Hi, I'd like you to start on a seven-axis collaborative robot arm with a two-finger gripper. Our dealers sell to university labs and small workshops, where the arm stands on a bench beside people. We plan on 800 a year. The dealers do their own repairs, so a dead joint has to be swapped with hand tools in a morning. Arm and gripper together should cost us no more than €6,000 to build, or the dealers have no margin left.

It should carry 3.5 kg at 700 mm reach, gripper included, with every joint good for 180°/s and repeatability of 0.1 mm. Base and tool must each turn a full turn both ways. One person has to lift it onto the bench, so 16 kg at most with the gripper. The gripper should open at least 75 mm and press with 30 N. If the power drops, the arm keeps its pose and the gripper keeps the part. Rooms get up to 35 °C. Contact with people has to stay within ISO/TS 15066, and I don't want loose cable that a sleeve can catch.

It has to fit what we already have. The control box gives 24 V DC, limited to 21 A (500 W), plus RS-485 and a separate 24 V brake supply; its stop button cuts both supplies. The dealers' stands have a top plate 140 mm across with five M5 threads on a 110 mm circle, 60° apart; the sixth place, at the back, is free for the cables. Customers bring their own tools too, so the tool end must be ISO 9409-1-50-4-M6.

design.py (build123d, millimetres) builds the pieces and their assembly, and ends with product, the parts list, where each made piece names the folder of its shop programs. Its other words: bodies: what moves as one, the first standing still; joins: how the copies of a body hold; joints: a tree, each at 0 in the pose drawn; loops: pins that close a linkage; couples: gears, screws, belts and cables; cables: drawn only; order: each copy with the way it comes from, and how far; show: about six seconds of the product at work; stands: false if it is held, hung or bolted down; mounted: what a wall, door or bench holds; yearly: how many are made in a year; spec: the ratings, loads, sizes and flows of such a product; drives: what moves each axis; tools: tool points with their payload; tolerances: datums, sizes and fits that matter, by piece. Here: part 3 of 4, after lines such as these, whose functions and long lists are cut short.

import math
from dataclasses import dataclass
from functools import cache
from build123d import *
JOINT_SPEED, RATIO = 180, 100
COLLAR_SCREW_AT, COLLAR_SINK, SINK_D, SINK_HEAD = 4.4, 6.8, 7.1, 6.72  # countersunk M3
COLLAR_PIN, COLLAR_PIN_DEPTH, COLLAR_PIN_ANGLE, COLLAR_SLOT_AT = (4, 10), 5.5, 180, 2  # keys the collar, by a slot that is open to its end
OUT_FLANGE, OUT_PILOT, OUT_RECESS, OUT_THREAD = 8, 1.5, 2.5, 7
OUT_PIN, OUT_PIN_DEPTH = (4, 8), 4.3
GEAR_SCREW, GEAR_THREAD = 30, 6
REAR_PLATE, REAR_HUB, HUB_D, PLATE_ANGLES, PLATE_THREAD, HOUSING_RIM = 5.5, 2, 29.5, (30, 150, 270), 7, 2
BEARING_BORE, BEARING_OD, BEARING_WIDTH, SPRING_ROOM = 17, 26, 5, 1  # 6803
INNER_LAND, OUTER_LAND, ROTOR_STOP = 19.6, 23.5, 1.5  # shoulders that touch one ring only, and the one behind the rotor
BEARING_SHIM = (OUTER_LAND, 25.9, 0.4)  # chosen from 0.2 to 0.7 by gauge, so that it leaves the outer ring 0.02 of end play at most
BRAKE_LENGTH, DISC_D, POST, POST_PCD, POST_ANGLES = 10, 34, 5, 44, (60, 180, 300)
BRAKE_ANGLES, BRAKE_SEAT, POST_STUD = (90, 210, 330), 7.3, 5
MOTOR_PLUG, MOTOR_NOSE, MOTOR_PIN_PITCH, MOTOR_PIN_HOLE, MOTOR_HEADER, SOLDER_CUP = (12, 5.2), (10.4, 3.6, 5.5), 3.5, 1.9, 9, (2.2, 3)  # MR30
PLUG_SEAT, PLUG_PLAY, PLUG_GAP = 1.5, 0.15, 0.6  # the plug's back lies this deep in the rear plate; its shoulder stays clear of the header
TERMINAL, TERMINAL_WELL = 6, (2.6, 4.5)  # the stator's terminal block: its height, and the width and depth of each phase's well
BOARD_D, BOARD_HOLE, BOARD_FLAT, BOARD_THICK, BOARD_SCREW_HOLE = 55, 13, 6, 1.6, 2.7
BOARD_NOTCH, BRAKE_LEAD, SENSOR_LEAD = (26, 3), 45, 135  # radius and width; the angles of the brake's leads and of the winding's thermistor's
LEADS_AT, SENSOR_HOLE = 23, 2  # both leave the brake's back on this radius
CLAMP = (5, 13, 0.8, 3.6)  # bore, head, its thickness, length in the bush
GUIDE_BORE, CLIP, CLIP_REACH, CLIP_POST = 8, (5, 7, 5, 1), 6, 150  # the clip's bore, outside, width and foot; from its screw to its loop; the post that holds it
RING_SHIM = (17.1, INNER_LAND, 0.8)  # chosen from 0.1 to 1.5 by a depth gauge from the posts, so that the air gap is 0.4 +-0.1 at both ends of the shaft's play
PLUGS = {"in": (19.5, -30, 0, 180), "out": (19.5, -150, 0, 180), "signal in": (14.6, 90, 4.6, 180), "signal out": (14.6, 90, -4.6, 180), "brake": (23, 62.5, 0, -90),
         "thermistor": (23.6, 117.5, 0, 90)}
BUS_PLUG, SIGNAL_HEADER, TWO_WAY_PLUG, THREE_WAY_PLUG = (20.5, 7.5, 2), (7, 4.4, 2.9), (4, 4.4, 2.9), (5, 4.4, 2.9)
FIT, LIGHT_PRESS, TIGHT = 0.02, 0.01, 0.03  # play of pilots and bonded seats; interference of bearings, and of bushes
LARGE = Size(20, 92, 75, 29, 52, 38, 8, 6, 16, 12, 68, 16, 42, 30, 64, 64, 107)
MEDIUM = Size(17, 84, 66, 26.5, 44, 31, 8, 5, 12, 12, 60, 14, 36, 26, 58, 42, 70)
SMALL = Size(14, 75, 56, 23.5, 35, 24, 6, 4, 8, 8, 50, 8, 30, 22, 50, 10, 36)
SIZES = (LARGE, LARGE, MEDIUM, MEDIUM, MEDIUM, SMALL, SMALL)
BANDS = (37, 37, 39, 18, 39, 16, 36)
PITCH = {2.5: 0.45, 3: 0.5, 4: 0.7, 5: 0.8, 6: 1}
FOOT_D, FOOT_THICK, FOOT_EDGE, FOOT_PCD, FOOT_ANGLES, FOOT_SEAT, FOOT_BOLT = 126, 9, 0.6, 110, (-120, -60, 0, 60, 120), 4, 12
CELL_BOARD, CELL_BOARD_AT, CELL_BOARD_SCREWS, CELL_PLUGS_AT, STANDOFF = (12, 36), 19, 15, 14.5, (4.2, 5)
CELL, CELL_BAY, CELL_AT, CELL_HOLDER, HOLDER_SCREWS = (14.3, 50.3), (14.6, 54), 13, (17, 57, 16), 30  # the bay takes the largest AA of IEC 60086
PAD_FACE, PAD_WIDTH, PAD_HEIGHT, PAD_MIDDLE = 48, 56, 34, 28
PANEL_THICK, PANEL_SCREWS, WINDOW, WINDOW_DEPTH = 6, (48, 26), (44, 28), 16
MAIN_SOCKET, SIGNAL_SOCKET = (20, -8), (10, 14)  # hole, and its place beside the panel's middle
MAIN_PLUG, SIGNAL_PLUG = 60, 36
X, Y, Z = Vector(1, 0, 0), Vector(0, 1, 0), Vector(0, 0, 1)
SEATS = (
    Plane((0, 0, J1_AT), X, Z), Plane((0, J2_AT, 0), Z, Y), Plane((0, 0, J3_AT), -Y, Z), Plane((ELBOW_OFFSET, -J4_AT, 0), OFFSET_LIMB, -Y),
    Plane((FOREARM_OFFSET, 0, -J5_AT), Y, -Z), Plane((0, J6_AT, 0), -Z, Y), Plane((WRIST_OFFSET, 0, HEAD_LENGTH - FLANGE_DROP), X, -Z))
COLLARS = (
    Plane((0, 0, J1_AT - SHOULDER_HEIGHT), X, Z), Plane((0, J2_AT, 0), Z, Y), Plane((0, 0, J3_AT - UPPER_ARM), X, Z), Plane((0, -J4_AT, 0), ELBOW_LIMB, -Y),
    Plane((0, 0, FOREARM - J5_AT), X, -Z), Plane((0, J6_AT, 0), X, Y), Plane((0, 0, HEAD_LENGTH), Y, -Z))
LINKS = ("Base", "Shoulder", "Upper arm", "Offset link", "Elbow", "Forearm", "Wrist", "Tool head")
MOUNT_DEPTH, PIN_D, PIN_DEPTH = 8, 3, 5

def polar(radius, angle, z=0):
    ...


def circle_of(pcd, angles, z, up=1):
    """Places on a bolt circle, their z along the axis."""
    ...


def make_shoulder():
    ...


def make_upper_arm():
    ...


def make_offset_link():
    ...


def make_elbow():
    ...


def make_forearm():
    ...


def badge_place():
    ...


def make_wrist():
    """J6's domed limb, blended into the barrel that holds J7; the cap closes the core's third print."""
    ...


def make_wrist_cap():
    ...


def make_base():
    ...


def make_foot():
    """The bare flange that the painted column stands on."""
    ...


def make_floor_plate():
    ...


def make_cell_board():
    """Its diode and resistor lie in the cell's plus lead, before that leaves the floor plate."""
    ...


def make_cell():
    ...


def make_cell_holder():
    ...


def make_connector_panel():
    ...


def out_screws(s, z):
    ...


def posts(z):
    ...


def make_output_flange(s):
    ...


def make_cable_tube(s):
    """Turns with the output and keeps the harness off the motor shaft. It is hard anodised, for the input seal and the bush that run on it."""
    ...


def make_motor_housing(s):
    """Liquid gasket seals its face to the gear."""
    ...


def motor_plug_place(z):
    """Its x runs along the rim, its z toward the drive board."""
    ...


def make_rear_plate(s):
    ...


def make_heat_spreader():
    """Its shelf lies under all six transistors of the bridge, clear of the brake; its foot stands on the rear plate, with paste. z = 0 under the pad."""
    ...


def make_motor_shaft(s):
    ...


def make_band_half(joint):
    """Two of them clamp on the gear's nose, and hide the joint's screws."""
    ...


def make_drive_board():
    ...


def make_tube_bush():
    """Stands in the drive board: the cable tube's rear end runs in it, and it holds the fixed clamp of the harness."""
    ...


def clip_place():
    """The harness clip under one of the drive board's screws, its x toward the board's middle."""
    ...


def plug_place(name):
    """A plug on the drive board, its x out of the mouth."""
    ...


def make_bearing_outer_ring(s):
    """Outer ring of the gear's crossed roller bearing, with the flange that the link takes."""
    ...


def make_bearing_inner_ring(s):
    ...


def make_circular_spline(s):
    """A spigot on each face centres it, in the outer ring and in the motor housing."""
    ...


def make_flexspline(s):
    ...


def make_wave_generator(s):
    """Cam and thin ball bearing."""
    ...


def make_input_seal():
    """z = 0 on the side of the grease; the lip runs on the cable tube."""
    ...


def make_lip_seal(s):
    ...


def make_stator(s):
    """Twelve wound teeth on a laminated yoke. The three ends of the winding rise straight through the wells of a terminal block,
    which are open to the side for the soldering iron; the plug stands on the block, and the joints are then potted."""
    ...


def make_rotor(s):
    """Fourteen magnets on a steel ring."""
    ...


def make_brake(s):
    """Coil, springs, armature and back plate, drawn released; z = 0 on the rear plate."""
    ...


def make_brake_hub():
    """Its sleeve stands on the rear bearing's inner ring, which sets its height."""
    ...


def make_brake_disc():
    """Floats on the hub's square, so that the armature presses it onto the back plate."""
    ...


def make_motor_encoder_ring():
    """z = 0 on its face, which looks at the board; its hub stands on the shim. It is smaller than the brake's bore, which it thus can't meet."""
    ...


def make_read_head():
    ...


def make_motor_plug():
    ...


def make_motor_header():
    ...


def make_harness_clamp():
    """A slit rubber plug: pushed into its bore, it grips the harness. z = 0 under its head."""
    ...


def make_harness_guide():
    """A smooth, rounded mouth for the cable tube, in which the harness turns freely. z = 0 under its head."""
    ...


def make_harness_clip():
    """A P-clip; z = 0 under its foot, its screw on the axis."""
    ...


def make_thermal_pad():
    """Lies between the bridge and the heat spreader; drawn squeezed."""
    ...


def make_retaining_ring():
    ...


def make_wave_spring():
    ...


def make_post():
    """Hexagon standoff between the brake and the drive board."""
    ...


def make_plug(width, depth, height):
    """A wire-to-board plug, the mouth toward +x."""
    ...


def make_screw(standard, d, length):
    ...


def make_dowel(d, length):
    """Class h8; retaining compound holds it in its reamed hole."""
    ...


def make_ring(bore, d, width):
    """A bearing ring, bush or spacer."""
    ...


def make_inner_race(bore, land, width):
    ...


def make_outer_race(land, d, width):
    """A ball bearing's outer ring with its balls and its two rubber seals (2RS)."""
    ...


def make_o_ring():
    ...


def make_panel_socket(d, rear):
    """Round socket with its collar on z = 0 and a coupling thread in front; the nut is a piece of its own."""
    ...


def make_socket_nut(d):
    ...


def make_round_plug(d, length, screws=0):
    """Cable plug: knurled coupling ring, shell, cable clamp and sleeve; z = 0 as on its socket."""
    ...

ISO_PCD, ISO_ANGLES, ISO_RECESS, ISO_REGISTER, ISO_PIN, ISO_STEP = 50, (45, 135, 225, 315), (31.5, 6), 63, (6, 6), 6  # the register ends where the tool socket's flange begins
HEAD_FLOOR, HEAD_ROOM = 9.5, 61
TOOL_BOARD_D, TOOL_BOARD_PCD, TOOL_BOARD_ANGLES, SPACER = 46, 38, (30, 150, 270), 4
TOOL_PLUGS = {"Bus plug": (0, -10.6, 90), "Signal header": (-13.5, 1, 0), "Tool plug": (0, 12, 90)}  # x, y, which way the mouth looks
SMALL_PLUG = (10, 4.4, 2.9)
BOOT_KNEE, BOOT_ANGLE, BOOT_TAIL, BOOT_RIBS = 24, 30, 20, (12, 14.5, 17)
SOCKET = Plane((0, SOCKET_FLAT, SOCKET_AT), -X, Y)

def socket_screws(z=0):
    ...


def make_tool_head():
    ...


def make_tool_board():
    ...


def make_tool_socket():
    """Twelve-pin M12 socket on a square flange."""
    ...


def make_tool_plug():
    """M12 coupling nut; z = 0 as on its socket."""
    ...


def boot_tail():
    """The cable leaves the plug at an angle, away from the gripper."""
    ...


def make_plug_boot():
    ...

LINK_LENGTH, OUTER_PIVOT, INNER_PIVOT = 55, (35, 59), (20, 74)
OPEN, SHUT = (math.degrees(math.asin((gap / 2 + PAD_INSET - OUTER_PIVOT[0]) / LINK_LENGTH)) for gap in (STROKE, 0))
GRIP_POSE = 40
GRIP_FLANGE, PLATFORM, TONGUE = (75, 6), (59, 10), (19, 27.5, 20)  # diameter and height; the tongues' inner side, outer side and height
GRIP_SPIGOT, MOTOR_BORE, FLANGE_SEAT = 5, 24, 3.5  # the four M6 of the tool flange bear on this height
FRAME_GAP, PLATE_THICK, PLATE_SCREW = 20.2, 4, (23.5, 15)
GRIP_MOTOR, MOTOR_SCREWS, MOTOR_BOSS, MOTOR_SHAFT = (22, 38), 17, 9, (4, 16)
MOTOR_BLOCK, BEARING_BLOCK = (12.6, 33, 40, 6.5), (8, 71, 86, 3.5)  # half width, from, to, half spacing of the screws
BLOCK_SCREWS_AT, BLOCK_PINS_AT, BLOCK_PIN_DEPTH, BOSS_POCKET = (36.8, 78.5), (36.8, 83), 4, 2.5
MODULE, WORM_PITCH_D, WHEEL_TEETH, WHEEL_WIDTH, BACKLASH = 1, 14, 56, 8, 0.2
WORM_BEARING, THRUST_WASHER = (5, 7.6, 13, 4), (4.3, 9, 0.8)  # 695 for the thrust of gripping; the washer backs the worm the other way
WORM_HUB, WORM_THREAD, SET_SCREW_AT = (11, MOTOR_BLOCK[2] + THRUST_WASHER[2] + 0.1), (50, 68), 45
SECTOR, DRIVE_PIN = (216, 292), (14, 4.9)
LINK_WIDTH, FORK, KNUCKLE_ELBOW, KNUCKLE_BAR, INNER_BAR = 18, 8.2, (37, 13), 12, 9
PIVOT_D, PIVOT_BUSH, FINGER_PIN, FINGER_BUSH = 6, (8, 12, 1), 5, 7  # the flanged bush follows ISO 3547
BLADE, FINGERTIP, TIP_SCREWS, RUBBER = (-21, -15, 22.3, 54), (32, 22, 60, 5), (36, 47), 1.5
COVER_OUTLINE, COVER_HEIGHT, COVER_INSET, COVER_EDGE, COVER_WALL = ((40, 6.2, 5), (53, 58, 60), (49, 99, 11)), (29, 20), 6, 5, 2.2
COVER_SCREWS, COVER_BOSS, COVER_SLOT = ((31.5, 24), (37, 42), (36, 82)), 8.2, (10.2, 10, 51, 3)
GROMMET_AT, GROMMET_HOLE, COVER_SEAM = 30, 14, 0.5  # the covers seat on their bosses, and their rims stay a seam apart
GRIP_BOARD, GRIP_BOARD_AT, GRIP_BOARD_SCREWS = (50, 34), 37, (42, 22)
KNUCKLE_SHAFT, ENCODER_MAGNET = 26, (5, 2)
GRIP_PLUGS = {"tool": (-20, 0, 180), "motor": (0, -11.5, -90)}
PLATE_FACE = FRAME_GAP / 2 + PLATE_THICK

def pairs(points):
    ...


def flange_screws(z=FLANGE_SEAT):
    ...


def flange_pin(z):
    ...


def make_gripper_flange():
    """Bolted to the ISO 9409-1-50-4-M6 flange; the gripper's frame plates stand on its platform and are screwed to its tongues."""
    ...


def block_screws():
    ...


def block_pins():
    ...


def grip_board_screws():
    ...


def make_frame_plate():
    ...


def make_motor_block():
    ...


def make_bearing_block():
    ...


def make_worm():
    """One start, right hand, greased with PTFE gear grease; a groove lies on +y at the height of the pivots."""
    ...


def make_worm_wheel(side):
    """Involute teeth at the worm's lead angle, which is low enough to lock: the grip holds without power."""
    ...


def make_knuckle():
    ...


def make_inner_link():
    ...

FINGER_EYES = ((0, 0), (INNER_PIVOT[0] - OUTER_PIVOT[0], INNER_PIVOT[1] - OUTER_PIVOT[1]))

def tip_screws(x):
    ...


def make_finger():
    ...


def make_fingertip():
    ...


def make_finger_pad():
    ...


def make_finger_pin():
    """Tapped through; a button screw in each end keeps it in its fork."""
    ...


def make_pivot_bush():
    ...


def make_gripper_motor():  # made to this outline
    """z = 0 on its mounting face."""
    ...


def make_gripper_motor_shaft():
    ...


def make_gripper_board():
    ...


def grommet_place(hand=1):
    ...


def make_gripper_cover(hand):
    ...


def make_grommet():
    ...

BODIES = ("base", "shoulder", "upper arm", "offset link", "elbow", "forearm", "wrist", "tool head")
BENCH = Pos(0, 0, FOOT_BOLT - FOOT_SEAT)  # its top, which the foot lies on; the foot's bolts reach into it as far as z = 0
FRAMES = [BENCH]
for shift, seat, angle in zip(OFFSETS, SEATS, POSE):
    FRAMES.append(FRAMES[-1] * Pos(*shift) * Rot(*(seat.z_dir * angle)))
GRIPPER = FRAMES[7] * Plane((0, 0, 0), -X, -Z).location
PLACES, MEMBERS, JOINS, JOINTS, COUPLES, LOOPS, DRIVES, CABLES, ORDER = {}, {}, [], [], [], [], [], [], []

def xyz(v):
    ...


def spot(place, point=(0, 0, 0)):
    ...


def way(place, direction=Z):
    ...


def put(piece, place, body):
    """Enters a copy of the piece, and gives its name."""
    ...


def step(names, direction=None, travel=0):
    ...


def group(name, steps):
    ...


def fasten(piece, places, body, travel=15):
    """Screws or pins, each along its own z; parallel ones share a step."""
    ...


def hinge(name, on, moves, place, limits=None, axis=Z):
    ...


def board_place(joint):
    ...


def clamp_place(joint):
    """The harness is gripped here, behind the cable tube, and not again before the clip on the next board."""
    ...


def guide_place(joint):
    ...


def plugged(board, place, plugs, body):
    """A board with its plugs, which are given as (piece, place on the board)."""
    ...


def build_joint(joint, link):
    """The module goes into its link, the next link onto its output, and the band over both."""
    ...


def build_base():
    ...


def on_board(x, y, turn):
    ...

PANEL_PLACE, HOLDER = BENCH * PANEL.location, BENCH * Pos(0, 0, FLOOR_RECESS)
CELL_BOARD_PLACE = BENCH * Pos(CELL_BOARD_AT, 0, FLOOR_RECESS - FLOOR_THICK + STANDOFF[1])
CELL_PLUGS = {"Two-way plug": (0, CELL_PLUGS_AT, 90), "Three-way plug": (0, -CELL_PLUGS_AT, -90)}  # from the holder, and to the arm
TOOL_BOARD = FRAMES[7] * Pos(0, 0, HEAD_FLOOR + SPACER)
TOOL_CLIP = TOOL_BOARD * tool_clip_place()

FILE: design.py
GRIPPER_BOARD = GRIPPER * Plane((-PLATE_FACE - SPACER, 0, GRIP_BOARD_AT), -Y, -X).location


def build_head():
    at, body, holes = FRAMES[7], "tool head", circle_of(TOOL_BOARD_PCD, TOOL_BOARD_ANGLES, HEAD_FLOOR)
    board = plugged(put("Tool board", TOOL_BOARD, body), TOOL_BOARD, [(piece, on_board(*place)) for piece, place in TOOL_PLUGS.items()], body)
    clip = {"put": [put("Harness clip", TOOL_CLIP, body)], "path": [xyz(way(TOOL_CLIP, move)) for move in (Z * 2, Y * 5, Z * 25)]}  # its loop slides under the head's ledge
    return group("head", [
        step(put("Tool head", at, body)), step(put("Tool socket", at * SOCKET.location, body), way(at, Y), 10), *fasten("Socket screw", [at * p for p in socket_screws(2)], body),
        *fasten("Spacer", [at * p for p in holes], body, 30), step(board, way(at), 25), *fasten("Tool board screw", [at * p * Pos(0, 0, SPACER + BOARD_THICK) for p in holes[1:]], body, 35),
        clip, *fasten("Tool clip screw", [TOOL_CLIP * Pos(0, 0, CLIP[3])], body, 35)])


def build_finger(side):
    """The links of one side, which get their pins before the frame plates close on them, and its finger."""
    hand, at = ("left", "right")[side < 0], GRIPPER * Rot(0, 0, 90 - 90 * side)
    lean = Vector(0, math.sin(math.radians(GRIP_POSE)), math.cos(math.radians(GRIP_POSE)))
    outer, inner = (at * Plane((0, *pivot), lean, -X).location for pivot in (OUTER_PIVOT, INNER_PIVOT))
    root = at * Plane(Vector(0, *OUTER_PIVOT) + lean * LINK_LENGTH, Y, X).location
    tip_at, eyes = root * Plane((BLADE[0], 0, 0), Z, -X).location, [root * Pos(eye) for eye in FINGER_EYES]
    a, b, c = f"{hand} knuckle", f"{hand} inner link", f"{hand} finger"

    knuckle, wheel, link, finger = put("Knuckle", outer, a), put(f"Worm wheel {hand}", outer, a), put("Inner link", inner, b), put("Finger", root, c)
    pin, shaft = put("Drive pin", outer * Pos(*DRIVE_PIN, -LINK_WIDTH / 2), a), put("Knuckle shaft", outer * Pos(0, 0, -KNUCKLE_SHAFT / 2), a)
    stubs = [put("Stub pin", inner * Rot(turn, 0, 0) * Pos(0, 0, FORK / 2 + 0.5), b) for turn in (0, 180)]
    bushes = [put("Finger bush", eye * Pos(0, 0, -WHEEL_WIDTH / 2), c) for eye in eyes]
    tip, pad = put("Fingertip", tip_at, c), put("Finger pad", tip_at * Pos(0, 0, FINGERTIP[3]), c)
    driven = group(a, [step(knuckle), step(wheel, way(outer, -X), 35), step(pin, way(outer), 20), step(shaft, way(outer), 28)])
    guide = group(b, [step(link), step(stubs[0], way(inner), 12), step(stubs[1], -way(inner), 12)])
    jaw = group(c, [step(finger), step(bushes, way(root), 10), step(tip, way(tip_at), 5), step(pad, way(tip_at), 5),
                    *fasten("Fingertip screw", [root * p * Pos(0, 0, (SINK_HEAD - SINK_D) / 2) for p in tip_screws(BLADE[1])], c)])
    steps = [step(jaw, way(at), 30)]
    for eye, body in zip(eyes, (a, b)):
        steps += [step(put("Finger pin", eye, body), way(eye), 20), *fasten("Pin screw", [eye * Rot(turn, 0, 0) * Pos(0, 0, LINK_WIDTH / 2 + 0.05) for turn in (0, 180)], body, 8)]

    JOINS.extend([[pin, knuckle, "glue"], [shaft, knuckle, "glue"], [pad, tip, "glue"], *([stub, link, "glue"] for stub in stubs), *([bush, finger, "press"] for bush in bushes)])
    hinge("grip" if side > 0 else a, "tool head", a, outer, [round(GRIP_POSE - OPEN, 1), round(GRIP_POSE - SHUT, 1)] if side > 0 else None, -Z)
    hinge(b, "tool head", b, inner)
    hinge(c, a, c, root)
    LOOPS.append({"between": [b, c], "at": xyz(eyes[1].position), "axis": xyz(way(root))})
    return [step(driven, way(at, Y), 45), step(guide, way(inner, X), 40)], steps


def build_gripper():
    """Its flange is bolted to the arm; the works, built aside in a nest, go over the flange's tongues, and the covers close on them."""
    at, body, down = GRIPPER, "tool head", way(GRIPPER)
    sides = [at * Plane((0, 0, 0), Y * side, X * side).location for side in (1, -1)]
    on_plate = lambda side, places, z=PLATE_FACE: [side * Pos(x, y, z) for x, y in places]
    pin, flange = put("Flange pin", at * flange_pin(-GRIP_SPIGOT), body), put("Gripper flange", at, body)
    ORDER.extend([step(group("gripper flange", [step(flange), step(pin, down, 16)]), down, 8), *fasten("Flange screw", [at * p for p in flange_screws()], body, 30)])

    face = at * Pos(0, 0, MOTOR_BLOCK[1])
    motor, worm = (put("Gripper motor", face, body), put("Gripper motor shaft", face, "worm")), put("Worm", at, "worm")
    bearing = [put(f"Worm bearing {race} ring", at * Pos(0, 0, BEARING_BLOCK[1]), on) for race, on in (("inner", "worm"), ("outer", body))]
    blocks = put("Motor block", at, body), put("Bearing block", at, body)
    dowels = [fasten("Clocking pin", on_plate(side, block_pins(), FRAME_GAP / 2 - BLOCK_PIN_DEPTH), body, 6)[0] for side in sides]
    drive = group("worm drive", [
        step(motor), step(blocks[0], down, 18), *fasten("Motor screw", [at * Pos(0, y * MOTOR_SCREWS / 2, MOTOR_BLOCK[2] - 2.5) for y in (1, -1)], body),
        step(put("Thrust washer", at * Pos(0, 0, MOTOR_BLOCK[2]), body), down, 12), step(worm, down, 12),
        *fasten("Set screw", [at * Plane((WORM_HUB[0] / 2, 0, SET_SCREW_AT), Y, X).location], "worm", 6), step(bearing, down, 6), step(blocks[1], down, 6), *dowels])
    (left, left_finger), (right, right_finger) = build_finger(1), build_finger(-1)
    steps = [step(drive), *left, *right]
    for side in sides:
        plate = put("Frame plate", side * Pos(0, 0, FRAME_GAP / 2), body)
        bushes = [put("Pivot bush", p, body) for p in on_plate(side, pairs([OUTER_PIVOT, INNER_PIVOT]), FRAME_GAP / 2)]
        JOINS.extend([bush, plate, "press"] for bush in bushes)
        steps += [step(group(plate, [step(plate), step(bushes, -way(side), 6)]), way(side), 8), *fasten("Block screw", on_plate(side, block_screws()), body)]
    magnet = put("Gripper encoder magnet", sides[1] * Pos(*OUTER_PIVOT, KNUCKLE_SHAFT / 2), "right knuckle")
    board = plugged(put("Gripper board", GRIPPER_BOARD, body), GRIPPER_BOARD, [("Tool plug", on_board(*place)) for place in GRIP_PLUGS.values()], body)
    steps += [*left_finger, *right_finger, step(magnet, way(sides[1]), 6), *fasten("Spacer", on_plate(sides[1], grip_board_screws()), body), step(board, way(sides[1]), 6),
              *fasten("Gripper board screw", on_plate(sides[1], grip_board_screws(), PLATE_FACE + SPACER + BOARD_THICK), body)]
    ORDER.append(step(group("gripper works", steps), down, 28))
    ORDER.extend(screws for side in sides for screws in fasten("Frame screw", on_plate(side, pairs([PLATE_SCREW])), body))
    for side, cover in zip(sides, ("Gripper front cover", "Gripper rear cover")):
        ORDER.extend([step(put(cover, side * Pos(0, 0, COVER_SEAM / 2), body), way(side), 36), *fasten("Cover screw", on_plate(side, pairs(COVER_SCREWS), PLATE_FACE + COVER_WALL), body, 28)])
        ORDER.extend([step(put("Grommet", side * grommet_place().location, body), -way(side), 12)] if side is sides[0] else [])
    plug = [put(name, FRAMES[7] * SOCKET.location, body) for name in ("Gripper plug", "Gripper plug boot")]
    ORDER.append(step(plug, way(at, Y), 10))

    JOINS.extend([[pin, flange, "glue"], [bearing[0], worm, "press"], [magnet, "Knuckle shaft-2", "glue"],
                  *([dowel, block, "glue"] for pins in dowels for dowel, block in zip(pins["put"], blocks))])
    hinge("worm", body, "worm", at)
    COUPLES.extend([{"follows": "worm", "drive": "grip", "ratio": WHEEL_TEETH, "between": [worm, "Worm wheel left-1"]},
                    {"follows": "right knuckle", "drive": "worm", "ratio": 1 / WHEEL_TEETH, "between": ["Worm wheel right-1", worm]}])
    DRIVES.append({"joint": "grip", "by": list(motor), "rated": 3.9, "peak": 5, "speed": 50})  # 0.25 N m x 56 through a worm of 28%


build_base()
for joint in range(7):
    build_joint(joint, put(LINKS[joint + 1], FRAMES[joint + 1], BODIES[joint + 1]) if joint < 6 else build_head())
ORDER.append(step(put("Wrist cap", FRAMES[6] * badge_place().location, "wrist"), way(FRAMES[6], Y), 6))
JOINS.append(["Wrist cap-1", "Wrist-1", "glue"])
build_gripper()

# ---------------------------------------------------------------- wiring
WIRE_D, LEAD_D, BUNDLE = 2.2, 1.2, 1.3
LANE = WIRE_D + 0.1
WINDING_END = {20: 1.4, 17: 1.2, 14: 0.8}  # by the gear's size: 1.5, 1.1 and 0.5 mm2 of bare copper
# The harness is of torsion-grade robot wire: loose FEP cores of 0.05 mm strands in a PTFE sleeve, with neither jacket nor ties between its two grips.
# A full turn is spread over 230 mm or more, J6's half turn over 250, which shears a strand by 0.07% at most.
# Each run is threaded with the joint at mid travel, and reaches 60 mm or more out of the next link's mouth, where it is plugged and clipped before the module slides in.
# +24 V and 0 V have four cores of AWG 22 each, the signals five of AWG 28; each of the three is one line
HARNESS = ((1, -90, "red plastic"), (-1, 150, "black plastic"), (0, 30, "grey plastic"))  # side of the bus plug, angle in the clamp
# Behind each joint it lies in a slack turn, which winds up and opens as a clock spring does: radius, first and last angle, first and last height
SLACK_TURNS = {0: (22, -90, 210, 14, 26), 1: (25, -90, -270, 15, 24), 2: (20, 90, 390, 13, 25), 3: (24, -90, -270, 14, 21), 4: (20, 90, 390, 12, 21), 5: (23, 90, 270, 15, 26),
               6: (25, -30, -270, 6, 7)}
SERVICE_LOOP = (26, 135, 30, 44)  # in the base, so that J1 and the floor plate come out with their leads on: radius, half its angle, first and last height
# Its way on through each link, to the clip on the next drive board
HARNESS_WAYS = (
    ((-4, -27, -68), (4, -33, -42)),
    ((19, 89, 30), (4, 86, 68), (0, 73, 92), (0, 50, 92), (0, 30, 87)),
    ((9, 21, -58), (18, 28, -32)),
    ((36, -86, -16), (54, -84, -60), (71, -71, -82), (77, -50, -76), (77.5, -30, -72)),
    ((2, -30, 133), (0, -52, 108), (0, -66, 76), (0, -76, 50), (0, -81, 30)),
    ((18, 29, 20), (34, 20, 16), (45, 10, 16), (46, -1, 16)),
)


def on(body, place, point, direction=None):
    return [body, xyz(spot(place, point)), *([xyz(way(place, direction))] if direction else [])]


def cable(d, finish, *points):
    CABLES.append({"d": d, "finish": finish, "through": list(points)})


def mouth(name, side=0, ahead=0, rise=0):
    """Where the cores leave a plug of the drive board."""
    depth, height = (BUS_PLUG if side else SIGNAL_HEADER)[1:]
    return spot(plug_place(name), (depth / 2 + 2 + ahead, -4 * side / (1 + ahead / 4), 0.55 * height + rise)), way(plug_place(name), X)


def through_clip(body, clip, side):
    across = polar(BUNDLE, 90 - 120 * side)
    return [on(body, clip, (end * CLIP[2] / 2, across.X - CLIP_REACH, across.Y + CLIP[1] / 2), X) for end in (-1, 1)]


def into_board(joint, side):
    """Through the clip, over the board, clear of its capacitors, and down into the inlet plug."""
    name, body, place = "in" if side else "signal in", BODIES[joint], board_place(joint)
    over = on(body, place * Rot(0, 0, PLUGS["in"][1]), (2, side * LANE, BOARD_THICK + 7.4) if side else (-8, -2, BOARD_THICK + 7.4), X)
    end, out = mouth(name, side)
    return [*(through_clip(body, place * clip_place(), side) if joint else []), over, on(body, place, end, -out)]


def slack_turn(joint, side):
    radius, first, last, start, end = SLACK_TURNS[joint]
    count, collar = abs(last - first) // 60, FRAMES[joint + 1] * COLLARS[joint].location
    lead = polar(radius / 2 + side * LANE / 2, first - math.copysign(40, last - first), start - 2 * (end > 10))
    return [on(BODIES[joint + 1], collar, p) for p in (lead, *(polar(radius + side * LANE, first + (last - first) * k / count, start + (end - start) * k / count) for k in range(count + 1)))]


def service_loop(beside, hand):
    radius, angle, start, end = SERVICE_LOOP
    return [on("base", BENCH, polar(radius + beside, hand * angle * (1 - k / 3), start + (end - start) * k / 6)) for k in range(7)]


def out_of_board(joint, side, angle):
    """From the outlet plug through the clamp, the cable tube and its guide, into the next link."""
    name, fixed, rear, front = "out" if side else "signal out", BODIES[joint], clamp_place(joint), guide_place(joint)
    in_front = spot(front.inverse() * rear, polar(BUNDLE, angle))
    return [on(fixed, board_place(joint), *mouth(name, side)), on(fixed, board_place(joint), mouth(name, side, 7, 3.8)[0]), on(fixed, rear, polar(BUNDLE, angle, CLAMP[2]), -Z),
            on(BODIES[joint + 1], front, (in_front.X, in_front.Y, 0), Z), *(slack_turn(joint, side) if joint in SLACK_TURNS else [])]


def cell_plug(piece, beside):
    """Where a lead leaves one of the cell board's plugs."""
    return CELL_BOARD_PLACE * on_board(*CELL_PLUGS[piece]), (TWO_WAY_PLUG[1] / 2 + 2, beside, TWO_WAY_PLUG[2] / 2)


for side, angle, colour in HARNESS:
    lane, (_, beside) = side * LANE, MAIN_SOCKET if side else SIGNAL_SOCKET
    cable(WIRE_D, colour, on("base", PANEL_PLACE, (beside + lane, 0, -6), -Z), *(service_loop(-lane, 1) if side else service_loop(2 * LANE, -1)), *into_board(0, side))
    for joint in range(1, 7):
        way_points = [on(BODIES[joint], FRAMES[joint], Vector(p) + (Z if joint == 6 else X) * lane) for p in HARNESS_WAYS[joint - 1]]
        cable(WIRE_D, colour, *out_of_board(joint - 1, side, angle), *way_points, *into_board(joint, side))
    plug, depth = (on_board(*TOOL_PLUGS["Bus plug"]), BUS_PLUG[1]) if side else (on_board(*TOOL_PLUGS["Signal header"]), SIGNAL_HEADER[1])
    cable(WIRE_D, colour, *out_of_board(6, side, angle), *through_clip("tool head", TOOL_CLIP, side), on("tool head", TOOL_BOARD, (12, 18 - lane, 7)), on("tool head", TOOL_BOARD, (4 + lane, 9 - lane, 6.5)),
          on("tool head", TOOL_BOARD * plug, (depth / 2 + 2, -4 * side, 1.3), -X))
# The holder's leads end on the cell board; only its guarded side goes on to J1's signal plug and to 0 V
cable(LEAD_D, "red plastic", on("base", HOLDER, (0, CELL_HOLDER[1] / 2, CELL_AT), Y), on("base", HOLDER, (8, 33, CELL_AT)), on("base", *cell_plug("Two-way plug", 0.6), -X))
cable(LEAD_D, "black plastic", on("base", HOLDER, (0, -CELL_HOLDER[1] / 2, CELL_AT), -Y), on("base", HOLDER, (7, -33, CELL_AT + 2)), on("base", HOLDER, (12, -20, CELL_AT + 3)),
      on("base", HOLDER, (11, 20, CELL_AT + 2)), on("base", HOLDER, (16, 26, CELL_AT - 2)), on("base", *cell_plug("Two-way plug", -0.6), -X))

cable(LEAD_D, "red plastic", on("base", *cell_plug("Three-way plug", 1), X), on("base", HOLDER, (20, -27, 15)), *service_loop(3 * LANE, -1)[2:], on("base", HOLDER, (-9, 4, 46)), into_board(0, 0)[-1])
cable(LEAD_D, "black plastic", on("base", *cell_plug("Three-way plug", -1), X), on("base", HOLDER, (16, -24, 14)), on("base", HOLDER, (0, -16, 22)),
      on("base", PANEL_PLACE, (MAIN_SOCKET[1], -4, -6), Z))
for joint, s in enumerate(SIZES):
    body, board, tail = BODIES[joint], board_place(joint), FRAMES[joint] * SEATS[joint].location * motor_plug_place(PLUG_SEAT - s.brake_at).location
    for lane in (-MOTOR_PIN_PITCH, 0, MOTOR_PIN_PITCH):
        cable(WINDING_END[s.gear], "copper", on(body, tail, (lane, 0, -TERMINAL_WELL[1]), Z), on(body, tail, (lane, 0, -SOLDER_CUP[1]), Z))
    # The brake's two leads are one line, and so are the thermistor's, which come in a glass-silk sleeve from between two coils through rear plate and brake
    from_winding = [on(body, board, polar(LEADS_AT, SENSOR_LEAD, s.stator_at + s.stack - s.board_at), Z)]
    for name, angle, colour, start in (("brake", BRAKE_LEAD, "orange plastic", []), ("thermistor", SENSOR_LEAD, "white plastic", from_winding)):
        end, out = mouth(name)
        cable(LEAD_D, colour, *start, on(body, board, polar(LEADS_AT, angle, -POST), Z), on(body, board, polar(BOARD_NOTCH[0], angle, 0.8), Z), on(body, board, end, -out))
cable(3, "grey plastic", on("tool head", TOOL_BOARD, (0, TOOL_PLUGS["Tool plug"][1] + 4.2, BOARD_THICK + 1.6), Y), on("tool head", FRAMES[7] * SOCKET.location, (0, 0, -6), Z))
GROMMET = GRIPPER * Plane((0, 0, 0), Y, X).location * grommet_place().location
cable(5, "black rubber", on("tool head", FRAMES[7] * SOCKET.location * boot_tail(), (0, 0, BOOT_TAIL), Z), on("tool head", GRIPPER, (0, 110, -22)), on("tool head", GRIPPER, (0, 125, 14)),
      on("tool head", GRIPPER, (0, 106, 44)), on("tool head", GRIPPER, (0, 76, 33)), on("tool head", GROMMET, (0, 0, 0), -Z), on("tool head", GROMMET, (0, 0, -5), -Z))
cable(2, "grey plastic", on("tool head", GROMMET, (0, 0, -5), -Z), on("tool head", GRIPPER, (-7, 39.5, 31)), on("tool head", GRIPPER, (-16, 39.8, 32)), on("tool head", GRIPPER, (-21, 32, 35)),
      on("tool head", GRIPPER_BOARD, (GRIP_PLUGS["tool"][0] - 4.2, 0, BOARD_THICK + 1.5), X))
cable(0.5, "orange plastic", *(on("tool head", GRIPPER, (-(GRIP_MOTOR[0] + MOTOR_BORE) / 4, 0, z), Z) for z in (2, PLATFORM[1] + 1)),  # the motor's flat cable
      on("tool head", GRIPPER_BOARD, (0, GRIP_PLUGS["motor"][1] - 4.2, BOARD_THICK + 1.5), Y))
for (d, beside), length in ((MAIN_SOCKET, MAIN_PLUG), (SIGNAL_SOCKET, SIGNAL_PLUG)):
    cable(d * 0.45, "black rubber", on("base", PANEL_PLACE, (beside, 0, PANEL_THICK + length), Z), on("base", PANEL_PLACE, (beside, d * 0.25 - PAD_MIDDLE, 130), Z))


# All are set with medium thread lock, except the cover screws, whose ABS it would crack.
SCREWS = {
    "Foot bolt": ("ISO4762", 5, FOOT_BOLT, "blackened steel"),
    "Column screw": ("ISO10642", 4, 16, "blackened steel"),
    "Mount screw": ("ISO4762", 3, 12, "blackened steel"),
    "Collar screw": ("ISO10642", 3, 12, "blackened steel"),
    "Plate screw": ("ISO10642", 3, 8, "blackened steel"),
    "Gear screw 30": ("ISO4762", 3, GEAR_SCREW, "blackened steel"),
    **{f"Output screw {s.gear}": ("ISO4762", s.out_screw, 10, "blackened steel") for s in SIZES},
    "Brake screw": ("ISO4762", 2.5, 12, "blackened steel"),
    "Spreader screw": ("ISO4762", 2.5, 16, "blackened steel"),
    "Board screw": ("ISO4762", 2.5, 5, "stainless steel"),
    "Clip screw": ("ISO4762", 2.5, 6, "stainless steel"),
    "Band screw": ("ISO4762", 2.5, 12, "stainless steel"),
    "Panel screw": ("ISO4762", 3, 8, "stainless steel"),
    "Floor screw": ("ISO7380", 3, 6, "stainless steel"),
    "Socket screw": ("ISO7380", 2.5, 6, "stainless steel"),
    "Tool board screw": ("ISO4762", 2.5, 10, "stainless steel"),
    "Tool clip screw": ("ISO4762", 2.5, 12, "stainless steel"),
    "Flange screw": ("ISO4762", 6, 12, "blackened steel"),
    "Motor screw": ("ISO4762", 2.5, 8, "blackened steel"),
    "Set screw": ("ISO4026", 3, 4, "blackened steel"),
    "Block screw": ("ISO4762", 3, 8, "blackened steel"),
    "Frame screw": ("ISO4762", 4, 10, "blackened steel"),
    "Gripper board screw": ("ISO7380", 2.5, 10, "stainless steel"),
    "Cover screw": ("ISO4762", 2.5, 6, "blackened steel"),
    "Fingertip screw": ("ISO10642", 3, 10, "blackened steel"),
    "Pin screw": ("ISO7380", 3, 6, "stainless steel"),
}
DOWELS = {"Clocking pin": (PIN_D, 8), "Output pin": OUT_PIN, "Collar pin": COLLAR_PIN, "Flange pin": (ISO_PIN[0], 14), "Drive pin": (4, LINK_WIDTH), "Knuckle shaft": (PIVOT_D, KNUCKLE_SHAFT), "Stub pin": (PIVOT_D, 8)}


def copies(name, piece):
    return [place * piece for place in PLACES[name]]


if __name__ == "__main__":
    assembly = Compound(children=[
        *copies("Base", make_base()),  # Base
        *copies("Foot", make_foot()),  # Foot
        *copies("Shoulder", make_shoulder()),  # Shoulder
        *copies("Upper arm", make_upper_arm()),  # Upper arm
        *copies("Offset link", make_offset_link()),  # Offset link
        *copies("Elbow", make_elbow()),  # Elbow
        *copies("Forearm", make_forearm()),  # Forearm
        *copies("Wrist", make_wrist()),  # Wrist
        *copies("Wrist cap", make_wrist_cap()),  # Wrist cap
        *copies("Tool head", make_tool_head()),  # Tool head
        *copies("Floor plate", make_floor_plate()),  # Floor plate
        *copies("Connector panel", make_connector_panel()),  # Connector panel
        *copies("Band half 92 x 37", make_band_half(0)),  # Band half 92 x 37
        *copies("Band half 84 x 39", make_band_half(2)),  # Band half 84 x 39
        *copies("Band half 84 x 18", make_band_half(3)),  # Band half 84 x 18
        *copies("Band half 75 x 16", make_band_half(5)),  # Band half 75 x 16
        *copies("Band half 75 x 36", make_band_half(6)),  # Band half 75 x 36
        *copies("Motor housing 20", make_motor_housing(LARGE)),  # Motor housing 20
        *copies("Rear plate 20", make_rear_plate(LARGE)),  # Rear plate 20
        *copies("Motor shaft 20", make_motor_shaft(LARGE)),  # Motor shaft 20
        *copies("Output flange 20", make_output_flange(LARGE)),  # Output flange 20
        *copies("Cable tube 20", make_cable_tube(LARGE)),  # Cable tube 20
        *copies("Output bearing outer ring 20", make_bearing_outer_ring(LARGE)),  # Output bearing outer ring 20
        *copies("Output bearing inner ring 20", make_bearing_inner_ring(LARGE)),  # Output bearing inner ring 20
        *copies("Circular spline 20", make_circular_spline(LARGE)),  # Circular spline 20
        *copies("Flexspline 20", make_flexspline(LARGE)),  # Flexspline 20
        *copies("Wave generator 20", make_wave_generator(LARGE)),  # Wave generator 20
        *copies("Lip seal 20", make_lip_seal(LARGE)),  # Lip seal 20
        *copies("Input seal 20", make_input_seal()),  # Input seal 20
        *copies("Stator 20", make_stator(LARGE)),  # Stator 20
        *copies("Rotor 20", make_rotor(LARGE)),  # Rotor 20
        *copies("Brake 20", make_brake(LARGE)),  # Brake 20
        *copies("Brake disc 20", make_brake_disc()),  # Brake disc 20
        *copies("Brake hub 20", make_brake_hub()),  # Brake hub 20
        *copies("Motor housing 17", make_motor_housing(MEDIUM)),  # Motor housing 17
        *copies("Rear plate 17", make_rear_plate(MEDIUM)),  # Rear plate 17
        *copies("Motor shaft 17", make_motor_shaft(MEDIUM)),  # Motor shaft 17
        *copies("Output flange 17", make_output_flange(MEDIUM)),  # Output flange 17
        *copies("Cable tube 17", make_cable_tube(MEDIUM)),  # Cable tube 17
        *copies("Output bearing outer ring 17", make_bearing_outer_ring(MEDIUM)),  # Output bearing outer ring 17
        *copies("Output bearing inner ring 17", make_bearing_inner_ring(MEDIUM)),  # Output bearing inner ring 17
        *copies("Circular spline 17", make_circular_spline(MEDIUM)),  # Circular spline 17
        *copies("Flexspline 17", make_flexspline(MEDIUM)),  # Flexspline 17
        *copies("Wave generator 17", make_wave_generator(MEDIUM)),  # Wave generator 17
        *copies("Lip seal 17", make_lip_seal(MEDIUM)),  # Lip seal 17
        *copies("Input seal 17", make_input_seal()),  # Input seal 17
        *copies("Stator 17", make_stator(MEDIUM)),  # Stator 17
        *copies("Rotor 17", make_rotor(MEDIUM)),  # Rotor 17
        *copies("Brake 17", make_brake(MEDIUM)),  # Brake 17
        *copies("Brake disc 17", make_brake_disc()),  # Brake disc 17
        *copies("Brake hub 17", make_brake_hub()),  # Brake hub 17
        *copies("Motor housing 14", make_motor_housing(SMALL)),  # Motor housing 14
        *copies("Rear plate 14", make_rear_plate(SMALL)),  # Rear plate 14
        *copies("Motor shaft 14", make_motor_shaft(SMALL)),  # Motor shaft 14
        *copies("Output flange 14", make_output_flange(SMALL)),  # Output flange 14
        *copies("Cable tube 14", make_cable_tube(SMALL)),  # Cable tube 14
        *copies("Output bearing outer ring 14", make_bearing_outer_ring(SMALL)),  # Output bearing outer ring 14
        *copies("Output bearing inner ring 14", make_bearing_inner_ring(SMALL)),  # Output bearing inner ring 14
        *copies("Circular spline 14", make_circular_spline(SMALL)),  # Circular spline 14
        *copies("Flexspline 14", make_flexspline(SMALL)),  # Flexspline 14
        *copies("Wave generator 14", make_wave_generator(SMALL)),  # Wave generator 14
        *copies("Lip seal 14", make_lip_seal(SMALL)),  # Lip seal 14
        *copies("Input seal 14", make_input_seal()),  # Input seal 14
        *copies("Stator 14", make_stator(SMALL)),  # Stator 14
        *copies("Rotor 14", make_rotor(SMALL)),  # Rotor 14
        *copies("Brake 14", make_brake(SMALL)),  # Brake 14
        *copies("Brake disc 14", make_brake_disc()),  # Brake disc 14
        *copies("Brake hub 14", make_brake_hub()),  # Brake hub 14
        *copies("Drive board", make_drive_board()),  # Drive board
        *copies("Tool board", make_tool_board()),  # Tool board
        *copies("Gripper board", make_gripper_board()),  # Gripper board
        *copies("Cell board", make_cell_board()),  # Cell board
        *copies("Motor encoder ring", make_motor_encoder_ring()),  # Motor encoder ring
        *copies("Encoder shim", make_ring(*RING_SHIM)),  # Encoder shim
        *copies("Encoder read head", make_read_head()),  # Encoder read head
        *copies("Encoder cell", make_cell()),  # Encoder cell
        *copies("Cell holder", make_cell_holder()),  # Cell holder
        *copies("Tube bush", make_tube_bush()),  # Tube bush
        *copies("Harness clamp", make_harness_clamp()),  # Harness clamp
        *copies("Harness guide", make_harness_guide()),  # Harness guide
        *copies("Harness clip", make_harness_clip()),  # Harness clip
        *copies("Heat spreader", make_heat_spreader()),  # Heat spreader
        *copies("Thermal pad", make_thermal_pad()),  # Thermal pad
        *copies("Bearing shim", make_ring(*BEARING_SHIM)),  # Bearing shim
        *copies("Retaining ring", make_retaining_ring()),  # Retaining ring
        *copies("Wave spring", make_wave_spring()),  # Wave spring
        *copies("Tool socket", make_tool_socket()),  # Tool socket
        *copies("Gripper flange", make_gripper_flange()),  # Gripper flange
        *copies("Frame plate", make_frame_plate()),  # Frame plate
        *copies("Motor block", make_motor_block()),  # Motor block
        *copies("Bearing block", make_bearing_block()),  # Bearing block
        *copies("Gripper motor", make_gripper_motor()),  # Gripper motor
        *copies("Gripper motor shaft", make_gripper_motor_shaft()),  # Gripper motor shaft
        *copies("Gripper encoder magnet", make_ring(0, *ENCODER_MAGNET)),  # Gripper encoder magnet
        *copies("Worm", make_worm()),  # Worm
        *copies("Knuckle", make_knuckle()),  # Knuckle
        *copies("Inner link", make_inner_link()),  # Inner link
        *copies("Finger", make_finger()),  # Finger
        *copies("Fingertip", make_fingertip()),  # Fingertip
        *copies("Finger pad", make_finger_pad()),  # Finger pad
        *copies("Finger pin", make_finger_pin()),  # Finger pin
        *copies("Pivot bush", make_pivot_bush()),  # Pivot bush
        *copies("Grommet", make_grommet()),  # Grommet
        *copies("Worm wheel left", make_worm_wheel(1)),  # Worm wheel left
        *copies("Worm wheel right", make_worm_wheel(-1)),  # Worm wheel right
        *copies("Gripper front cover", make_gripper_cover(1)),  # Gripper front cover
        *copies("Gripper rear cover", make_gripper_cover(-1)),  # Gripper rear cover
        *copies("Shaft bearing inner ring", make_inner_race(BEARING_BORE, 19.9, BEARING_WIDTH)),  # Shaft bearing inner ring
        *copies("Shaft bearing outer ring", make_outer_race(19.9, BEARING_OD, BEARING_WIDTH)),  # Shaft bearing outer ring
        *copies("Worm bearing inner ring", make_inner_race(*WORM_BEARING[:2], WORM_BEARING[3])),  # Worm bearing inner ring
        *copies("Worm bearing outer ring", make_outer_race(*WORM_BEARING[1:])),  # Worm bearing outer ring
        *copies("Tube O-ring", make_o_ring()),  # Tube O-ring
        *copies("Thrust washer", make_ring(*THRUST_WASHER)),  # Thrust washer
        *copies("Board post", make_post()),  # Board post
        *copies("Clinch standoff", make_ring(2.5, *STANDOFF)),  # Clinch standoff
        *copies("Spacer", make_ring(BOARD_SCREW_HOLE, 5, SPACER)),  # Spacer
        *copies("Finger bush", make_ring(FINGER_PIN, FINGER_BUSH + TIGHT, WHEEL_WIDTH)),  # Finger bush
        *copies("Bus plug", make_plug(*BUS_PLUG)),  # Bus plug
        *copies("Signal header", make_plug(*SIGNAL_HEADER)),  # Signal header
        *copies("Motor plug", make_motor_plug()),  # Motor plug
        *copies("Motor header", make_motor_header()),  # Motor header
        *copies("Two-way plug", make_plug(*TWO_WAY_PLUG)),  # Two-way plug
        *copies("Three-way plug", make_plug(*THREE_WAY_PLUG)),  # Three-way plug
        *copies("Tool plug", make_plug(*SMALL_PLUG)),  # Tool plug
        *copies("Gripper plug", make_tool_plug()),  # Gripper plug
        *copies("Gripper plug boot", make_plug_boot()),  # Gripper plug boot
        *copies("Power socket", make_panel_socket(MAIN_SOCKET[0], 12)),  # Power socket
        *copies("Power socket nut", make_socket_nut(MAIN_SOCKET[0])),  # Power socket nut
        *copies("Power plug", make_round_plug(MAIN_SOCKET[0], MAIN_PLUG, 4.5)),  # Power plug
        *copies("Signal socket", make_panel_socket(SIGNAL_SOCKET[0], 12)),  # Signal socket
        *copies("Signal socket nut", make_socket_nut(SIGNAL_SOCKET[0])),  # Signal socket nut
        *copies("Signal plug", make_round_plug(SIGNAL_SOCKET[0], SIGNAL_PLUG)),  # Signal plug
        *copies("Foot bolt", make_screw(*SCREWS["Foot bolt"][:3])),  # Foot bolt
        *copies("Column screw", make_screw(*SCREWS["Column screw"][:3])),  # Column screw
        *copies("Mount screw", make_screw(*SCREWS["Mount screw"][:3])),  # Mount screw
        *copies("Collar screw", make_screw(*SCREWS["Collar screw"][:3])),  # Collar screw
        *copies("Plate screw", make_screw(*SCREWS["Plate screw"][:3])),  # Plate screw
        *copies("Gear screw 30", make_screw(*SCREWS["Gear screw 30"][:3])),  # Gear screw 30
        *copies("Output screw 20", make_screw(*SCREWS["Output screw 20"][:3])),  # Output screw 20
        *copies("Output screw 17", make_screw(*SCREWS["Output screw 17"][:3])),  # Output screw 17
        *copies("Output screw 14", make_screw(*SCREWS["Output screw 14"][:3])),  # Output screw 14
        *copies("Brake screw", make_screw(*SCREWS["Brake screw"][:3])),  # Brake screw
        *copies("Spreader screw", make_screw(*SCREWS["Spreader screw"][:3])),  # Spreader screw
        *copies("Board screw", make_screw(*SCREWS["Board screw"][:3])),  # Board screw
        *copies("Clip screw", make_screw(*SCREWS["Clip screw"][:3])),  # Clip screw
        *copies("Band screw", make_screw(*SCREWS["Band screw"][:3])),  # Band screw
        *copies("Panel screw", make_screw(*SCREWS["Panel screw"][:3])),  # Panel screw
        *copies("Floor screw", make_screw(*SCREWS["Floor screw"][:3])),  # Floor screw
        *copies("Socket screw", make_screw(*SCREWS["Socket screw"][:3])),  # Socket screw
        *copies("Tool board screw", make_screw(*SCREWS["Tool board screw"][:3])),  # Tool board screw
        *copies("Tool clip screw", make_screw(*SCREWS["Tool clip screw"][:3])),  # Tool clip screw
        *copies("Flange screw", make_screw(*SCREWS["Flange screw"][:3])),  # Flange screw
        *copies("Motor screw", make_screw(*SCREWS["Motor screw"][:3])),  # Motor screw
        *copies("Set screw", make_screw(*SCREWS["Set screw"][:3])),  # Set screw
        *copies("Block screw", make_screw(*SCREWS["Block screw"][:3])),  # Block screw
        *copies("Frame screw", make_screw(*SCREWS["Frame screw"][:3])),  # Frame screw
        *copies("Gripper board screw", make_screw(*SCREWS["Gripper board screw"][:3])),  # Gripper board screw
        *copies("Cover screw", make_screw(*SCREWS["Cover screw"][:3])),  # Cover screw
        *copies("Fingertip screw", make_screw(*SCREWS["Fingertip screw"][:3])),  # Fingertip screw
        *copies("Pin screw", make_screw(*SCREWS["Pin screw"][:3])),  # Pin screw
        *copies("Clocking pin", make_dowel(*DOWELS["Clocking pin"])),  # Clocking pin
        *copies("Output pin", make_dowel(*DOWELS["Output pin"])),  # Output pin
        *copies("Collar pin", make_dowel(*DOWELS["Collar pin"])),  # Collar pin
        *copies("Flange pin", make_dowel(*DOWELS["Flange pin"])),  # Flange pin
        *copies("Drive pin", make_dowel(*DOWELS["Drive pin"])),  # Drive pin
        *copies("Knuckle shaft", make_dowel(*DOWELS["Knuckle shaft"])),  # Knuckle shaft
        *copies("Stub pin", make_dowel(*DOWELS["Stub pin"])),  # Stub pin
    ])


# ---------------------------------------------------------------- product
def made(name, material, finish, **more):
    return {name: {"folder": name.lower().replace(" ", "_"), "material": material, "finish": finish, **more}}


def bought(name, what, finish=None, **more):
    return {name: {"bought": what, **({"finish": finish} if finish else {}), **more}}


def thread(d, start, end, male=False, pitch=None):
    return {"male": male, "d": d, "pitch": pitch or PITCH[d], "from": xyz(start), "to": xyz(end)}


def module_pieces(s, gear_grams, motor_grams, watts, brake_torque, brake_grams):
    """Gear, motor and brake are bought as units made to the module's outline, not from a catalogue"""
    gear = f"strain wave reducer size {s.gear}, ratio {RATIO}, long cup, high torque, with input seal and sealed crossed roller output bearing"
    motor = f"frameless servo motor {s.stator} x {s.stack}, 24 V {watts} W, 3000 rpm, with terminal block and winding thermistor"
    brake = f"spring-applied holding brake {brake_torque} N m, 24 V 5 W"
    studs = [thread(2.5, p.position, spot(p, (0, 0, -POST_STUD - 1))) for p in posts(-BRAKE_LENGTH)]
    outputs = [thread(s.out_screw, p.position, spot(p, (0, 0, -OUT_THREAD))) for p in out_screws(s, OUT_PILOT - OUT_FLANGE)]
    return {
        **made(f"Motor housing {s.gear}", BAR, "aluminium"), **made(f"Rear plate {s.gear}", BAR, "aluminium"), **made(f"Output flange {s.gear}", BAR, "aluminium"),
        **made(f"Motor shaft {s.gear}", "aluminium 7075-T6", "aluminium"), **made(f"Cable tube {s.gear}", BAR, SILVER),
        **bought(f"Output bearing outer ring {s.gear}", gear, "steel", material="steel", grams=round(0.53 * gear_grams)),
        **bought(f"Output bearing inner ring {s.gear}", gear, "steel", material="steel", grams=round(0.15 * gear_grams), threads=outputs),
        **bought(f"Circular spline {s.gear}", gear, "blackened steel", material="steel", grams=round(0.15 * gear_grams)),
        **bought(f"Flexspline {s.gear}", gear, "steel", material="steel", grams=round(0.05 * gear_grams)),
        **bought(f"Wave generator {s.gear}", gear, "steel", material="steel", grams=round(0.12 * gear_grams)),
        **bought(f"Lip seal {s.gear}", gear, "black rubber", material="rubber NBR", grams=2), **bought(f"Input seal {s.gear}", gear, "black rubber", material="rubber NBR", grams=0.5),
        **bought(f"Stator {s.gear}", motor, "copper", material="steel", grams=round(0.76 * motor_grams)),
        **bought(f"Rotor {s.gear}", motor, "nickel", material="steel", grams=round(0.24 * motor_grams)),
        **bought(f"Brake {s.gear}", brake, "blackened steel", material="steel", grams=brake_grams, threads=studs),
        **bought(f"Brake disc {s.gear}", brake, "steel", material="steel", grams=5), **bought(f"Brake hub {s.gear}", brake, "steel", material="steel", grams=9)}


def module_fits(s):
    """The bearing seats, and the shoulders that set the encoder's air gap; what is left of its scatter, the shim takes up."""
    seat = lambda d, z, size: {"at": [d / 2, 0, -z - BEARING_WIDTH / 2], "size": size}
    shoulder = lambda d, z: {"at": [d / 2 - 0.3, 0, -z], "place": 0.05}
    front = s.front_bearing_at + BEARING_WIDTH
    return {f"Motor shaft {s.gear}": [*(seat(BEARING_BORE + LIGHT_PRESS / 2, z, "js6") for z in (s.front_bearing_at, s.rear_bearing_at)), *(shoulder(INNER_LAND, z) for z in (front, s.rear_bearing_at))],
            f"Motor housing {s.gear}": [seat(BEARING_OD + FIT / 2, s.front_bearing_at, "JS7"), seat(s.plate, s.plate_at, "H7"), shoulder(BEARING_OD, front), shoulder(s.plate, s.plate_at)],
            f"Rear plate {s.gear}": [seat(BEARING_OD + FIT, s.rear_bearing_at, "JS7"), seat(s.plate - FIT, s.plate_at, "h7"), shoulder(HUB_D, s.brake_at)]}


ISO_FITS = [{"at": [0, ISO_RECESS[0] / 2, 3], "size": "H7"}, {"at": [0, (FIT - ISO_REGISTER) / 2, 1], "size": "js8"}, {"at": [ISO_PCD / 2, 0, 3], "d": ISO_PIN[0], "size": "H7"}]
BAR, CAST, WHITE, SILVER, BLACK = "aluminium 6061-T6", "aluminium A356", "#f1efea paint", "anodised aluminium", "black anodised"
PIECES = {
    **{k: v for name in LINKS[:7] for k, v in made(name, CAST, WHITE).items()},
    **{k: v for s, width in zip(SIZES, BANDS) for k, v in made(f"Band half {s.skin} x {width}", BAR, SILVER).items()},
    **module_pieces(LARGE, 840, 300, 300, 1.3, 170), **module_pieces(MEDIUM, 580, 215, 190, 0.75, 135), **module_pieces(SMALL, 380, 105, 70, 0.3, 90),
    **made("Wrist cap", "ABS", "#f1efea plastic"), **made("Floor plate", "aluminium 5052-H32", "aluminium"), **made("Connector panel", BAR, SILVER), **made("Tool head", BAR, SILVER),
    **made("Foot", BAR, SILVER), **made("Heat spreader", BAR, "aluminium"),
    **made("Drive board", "FR4", "green"), **made("Tool board", "FR4", "green"), **made("Gripper board", "FR4", "green"), **made("Cell board", "FR4", "green"),
    **{k: v for name in ("Gripper flange", "Frame plate", "Motor block", "Bearing block", "Knuckle", "Inner link", "Finger", "Fingertip") for k, v in made(name, BAR, BLACK).items()},
    **made("Worm", "alloy steel 42CrMo4", "blackened steel"), **made("Worm wheel left", "phosphor bronze", "black"), **made("Worm wheel right", "phosphor bronze", "black"),
    **made("Tube bush", "acetal (POM)", "white plastic"), **made("Finger pin", "stainless steel 303", "stainless steel"), **made("Finger pad", "rubber NBR", "dark grey rubber"),
    **made("Gripper front cover", "ABS", "#f3eff2 plastic"), **made("Gripper rear cover", "ABS", "#f3eff2 plastic"),
    **{name: {"bought": f"{standard} M{d}x{length}", "finish": finish} for name, (standard, d, length, finish) in SCREWS.items()},
    **{name: {"bought": f"ISO2338 {d}x{length}"} for name, (d, length) in DOWELS.items()},
    **bought("Shaft bearing inner ring", "BEARING 6803"), **bought("Shaft bearing outer ring", "BEARING 6803"),
    **bought("Worm bearing inner ring", "BEARING 695"), **bought("Worm bearing outer ring", "BEARING 695"), **bought("Thrust washer", "NYLON M4"),
    **bought("Tube O-ring", "ORING 12x1.5", material="rubber NBR"),
    **bought("Wave spring", "wave spring washer for a 26 mm bearing, free height 2, fitted 1", "steel", material="spring steel", grams=1),
    **bought("Bearing shim", "shim ring 23.5 x 25.9 for a 26 mm bearing's outer ring, chosen from 0.2 to 0.7 thick in steps of 0.02", "steel", material="steel", grams=0.3),
    **bought("Retaining ring", "single-turn spiral retaining ring for a 26 mm bore, 0.5 thick", "steel", material="spring steel", grams=0.5, flexible=True),
    **bought("Motor encoder ring", ENCODER := "17-bit absolute magnetic encoder kit, two-track ring on hub and read head with battery-backed turn counter, 3.3 V, SPI",
             "dark grey plastic", material="steel", grams=10),
    **bought("Encoder read head", ENCODER, "black plastic", material="FR4", grams=0.2),
    **bought("Encoder shim", "shim ring 17.1 x 19.6 for a 17 mm shaft, chosen from 0.1 to 1.5 thick in steps of 0.05", "steel", material="steel", grams=0.45),
    **bought("Encoder cell", "CELL AA"),  # lithium thionyl chloride, 3.6 V, 2.4 Ah; it is not charged
    **bought("Cell holder", "holder for one AA cell, with leads and two M3 inserts", "black plastic", material="PP", grams=6,
             threads=[thread(3, (0, y * HOLDER_SCREWS / 2, 0), (0, y * HOLDER_SCREWS / 2, 5.2)) for y in (1, -1)]),
    **bought("Gripper encoder magnet", "MAGNET 5x2"),  # magnetised across its diameter
    **bought("Board post", "hexagon standoff M2.5 x 5, male end 5", "brass", material="brass", grams=1,
             threads=[thread(2.5, (0, 0, 0), (0, 0, -POST_STUD), True), thread(2.5, (0, 0, POST), (0, 0, 0.6))]),
    **bought("Clinch standoff", "STANDOFF M2.5x5"),
    **bought("Spacer", "round spacer 2.7 x 5 x 4", "brass", material="brass", grams=0.6),
    **bought("Bus plug", "Molex Pico-Lock 2.0 header and plug, 8 ways, 6.5 A a way", "black plastic", material="PA6", grams=1),
    **bought("Signal header", "JST SH header and plug, 5 ways, 1 A a way", "white plastic", material="PA6", grams=0.3),
    **bought("Motor plug", "Amass MR30 cable plug, 3 ways, 15 A, 30 A for moments", "yellow plastic", material="PA6", grams=1),
    **bought("Motor header", "Amass MR30 upright board header, 3 ways, 15 A, 30 A for moments", "yellow plastic", material="PA6", grams=1),
    **bought("Two-way plug", "JST SH header and plug, 2 ways, 1 A", "white plastic", material="PA6", grams=0.2),
    **bought("Three-way plug", "JST SH header and plug, 3 ways, 1 A", "white plastic", material="PA6", grams=0.2),
    **bought("Tool plug", "JST SH header and plug, 8 ways, 1 A a way", "white plastic", material="PA6", grams=0.4),
    **{k: v for name, d, rating, grams in (("Power", MAIN_SOCKET[0], "4 ways, 24 V 25 A", 20), ("Signal", SIGNAL_SOCKET[0], "4 ways, RS-485 and the brakes' 24 V 2 A", 5)) for k, v in {
        **bought(f"{name} socket", f"round panel socket M{d}, {rating}", "nickel", material="brass", grams=grams,
                 threads=[thread(d, (0, 0, 2), (0, 0, 9), True, 1), thread(d - 0.1, (0, 0, 0), (0, 0, -12), True, 1)]),
        **bought(f"{name} socket nut", f"thin panel nut M{d} x 1", "nickel", material="brass", grams=grams / 5, threads=[thread(d - 0.1, (0, 0, 0), (0, 0, 3), pitch=1)]),
        **bought(f"{name} plug", f"round cable plug M{d}, {rating}", "nickel" if d > 12 else "black plastic", material="brass", grams=2 * grams,
                 threads=[thread(d, (0, 0, 3), (0, 0, 9), pitch=1)])}.items()},
    **bought("Tool socket", "M12 flange socket, 12 ways, 24 V 1.5 A", "nickel", material="brass", grams=10, threads=[thread(12, (0, 0, 2), (0, 0, 11), True, 1)]),
    **bought("Gripper plug", "M12 moulded cable plug, 12 ways", "nickel", material="brass", grams=9, threads=[thread(12, (0, 0, 5), (0, 0, 11), pitch=1)]),
    **bought("Gripper plug boot", "M12 moulded cable plug, 12 ways", "black rubber", material="TPU", grams=4),
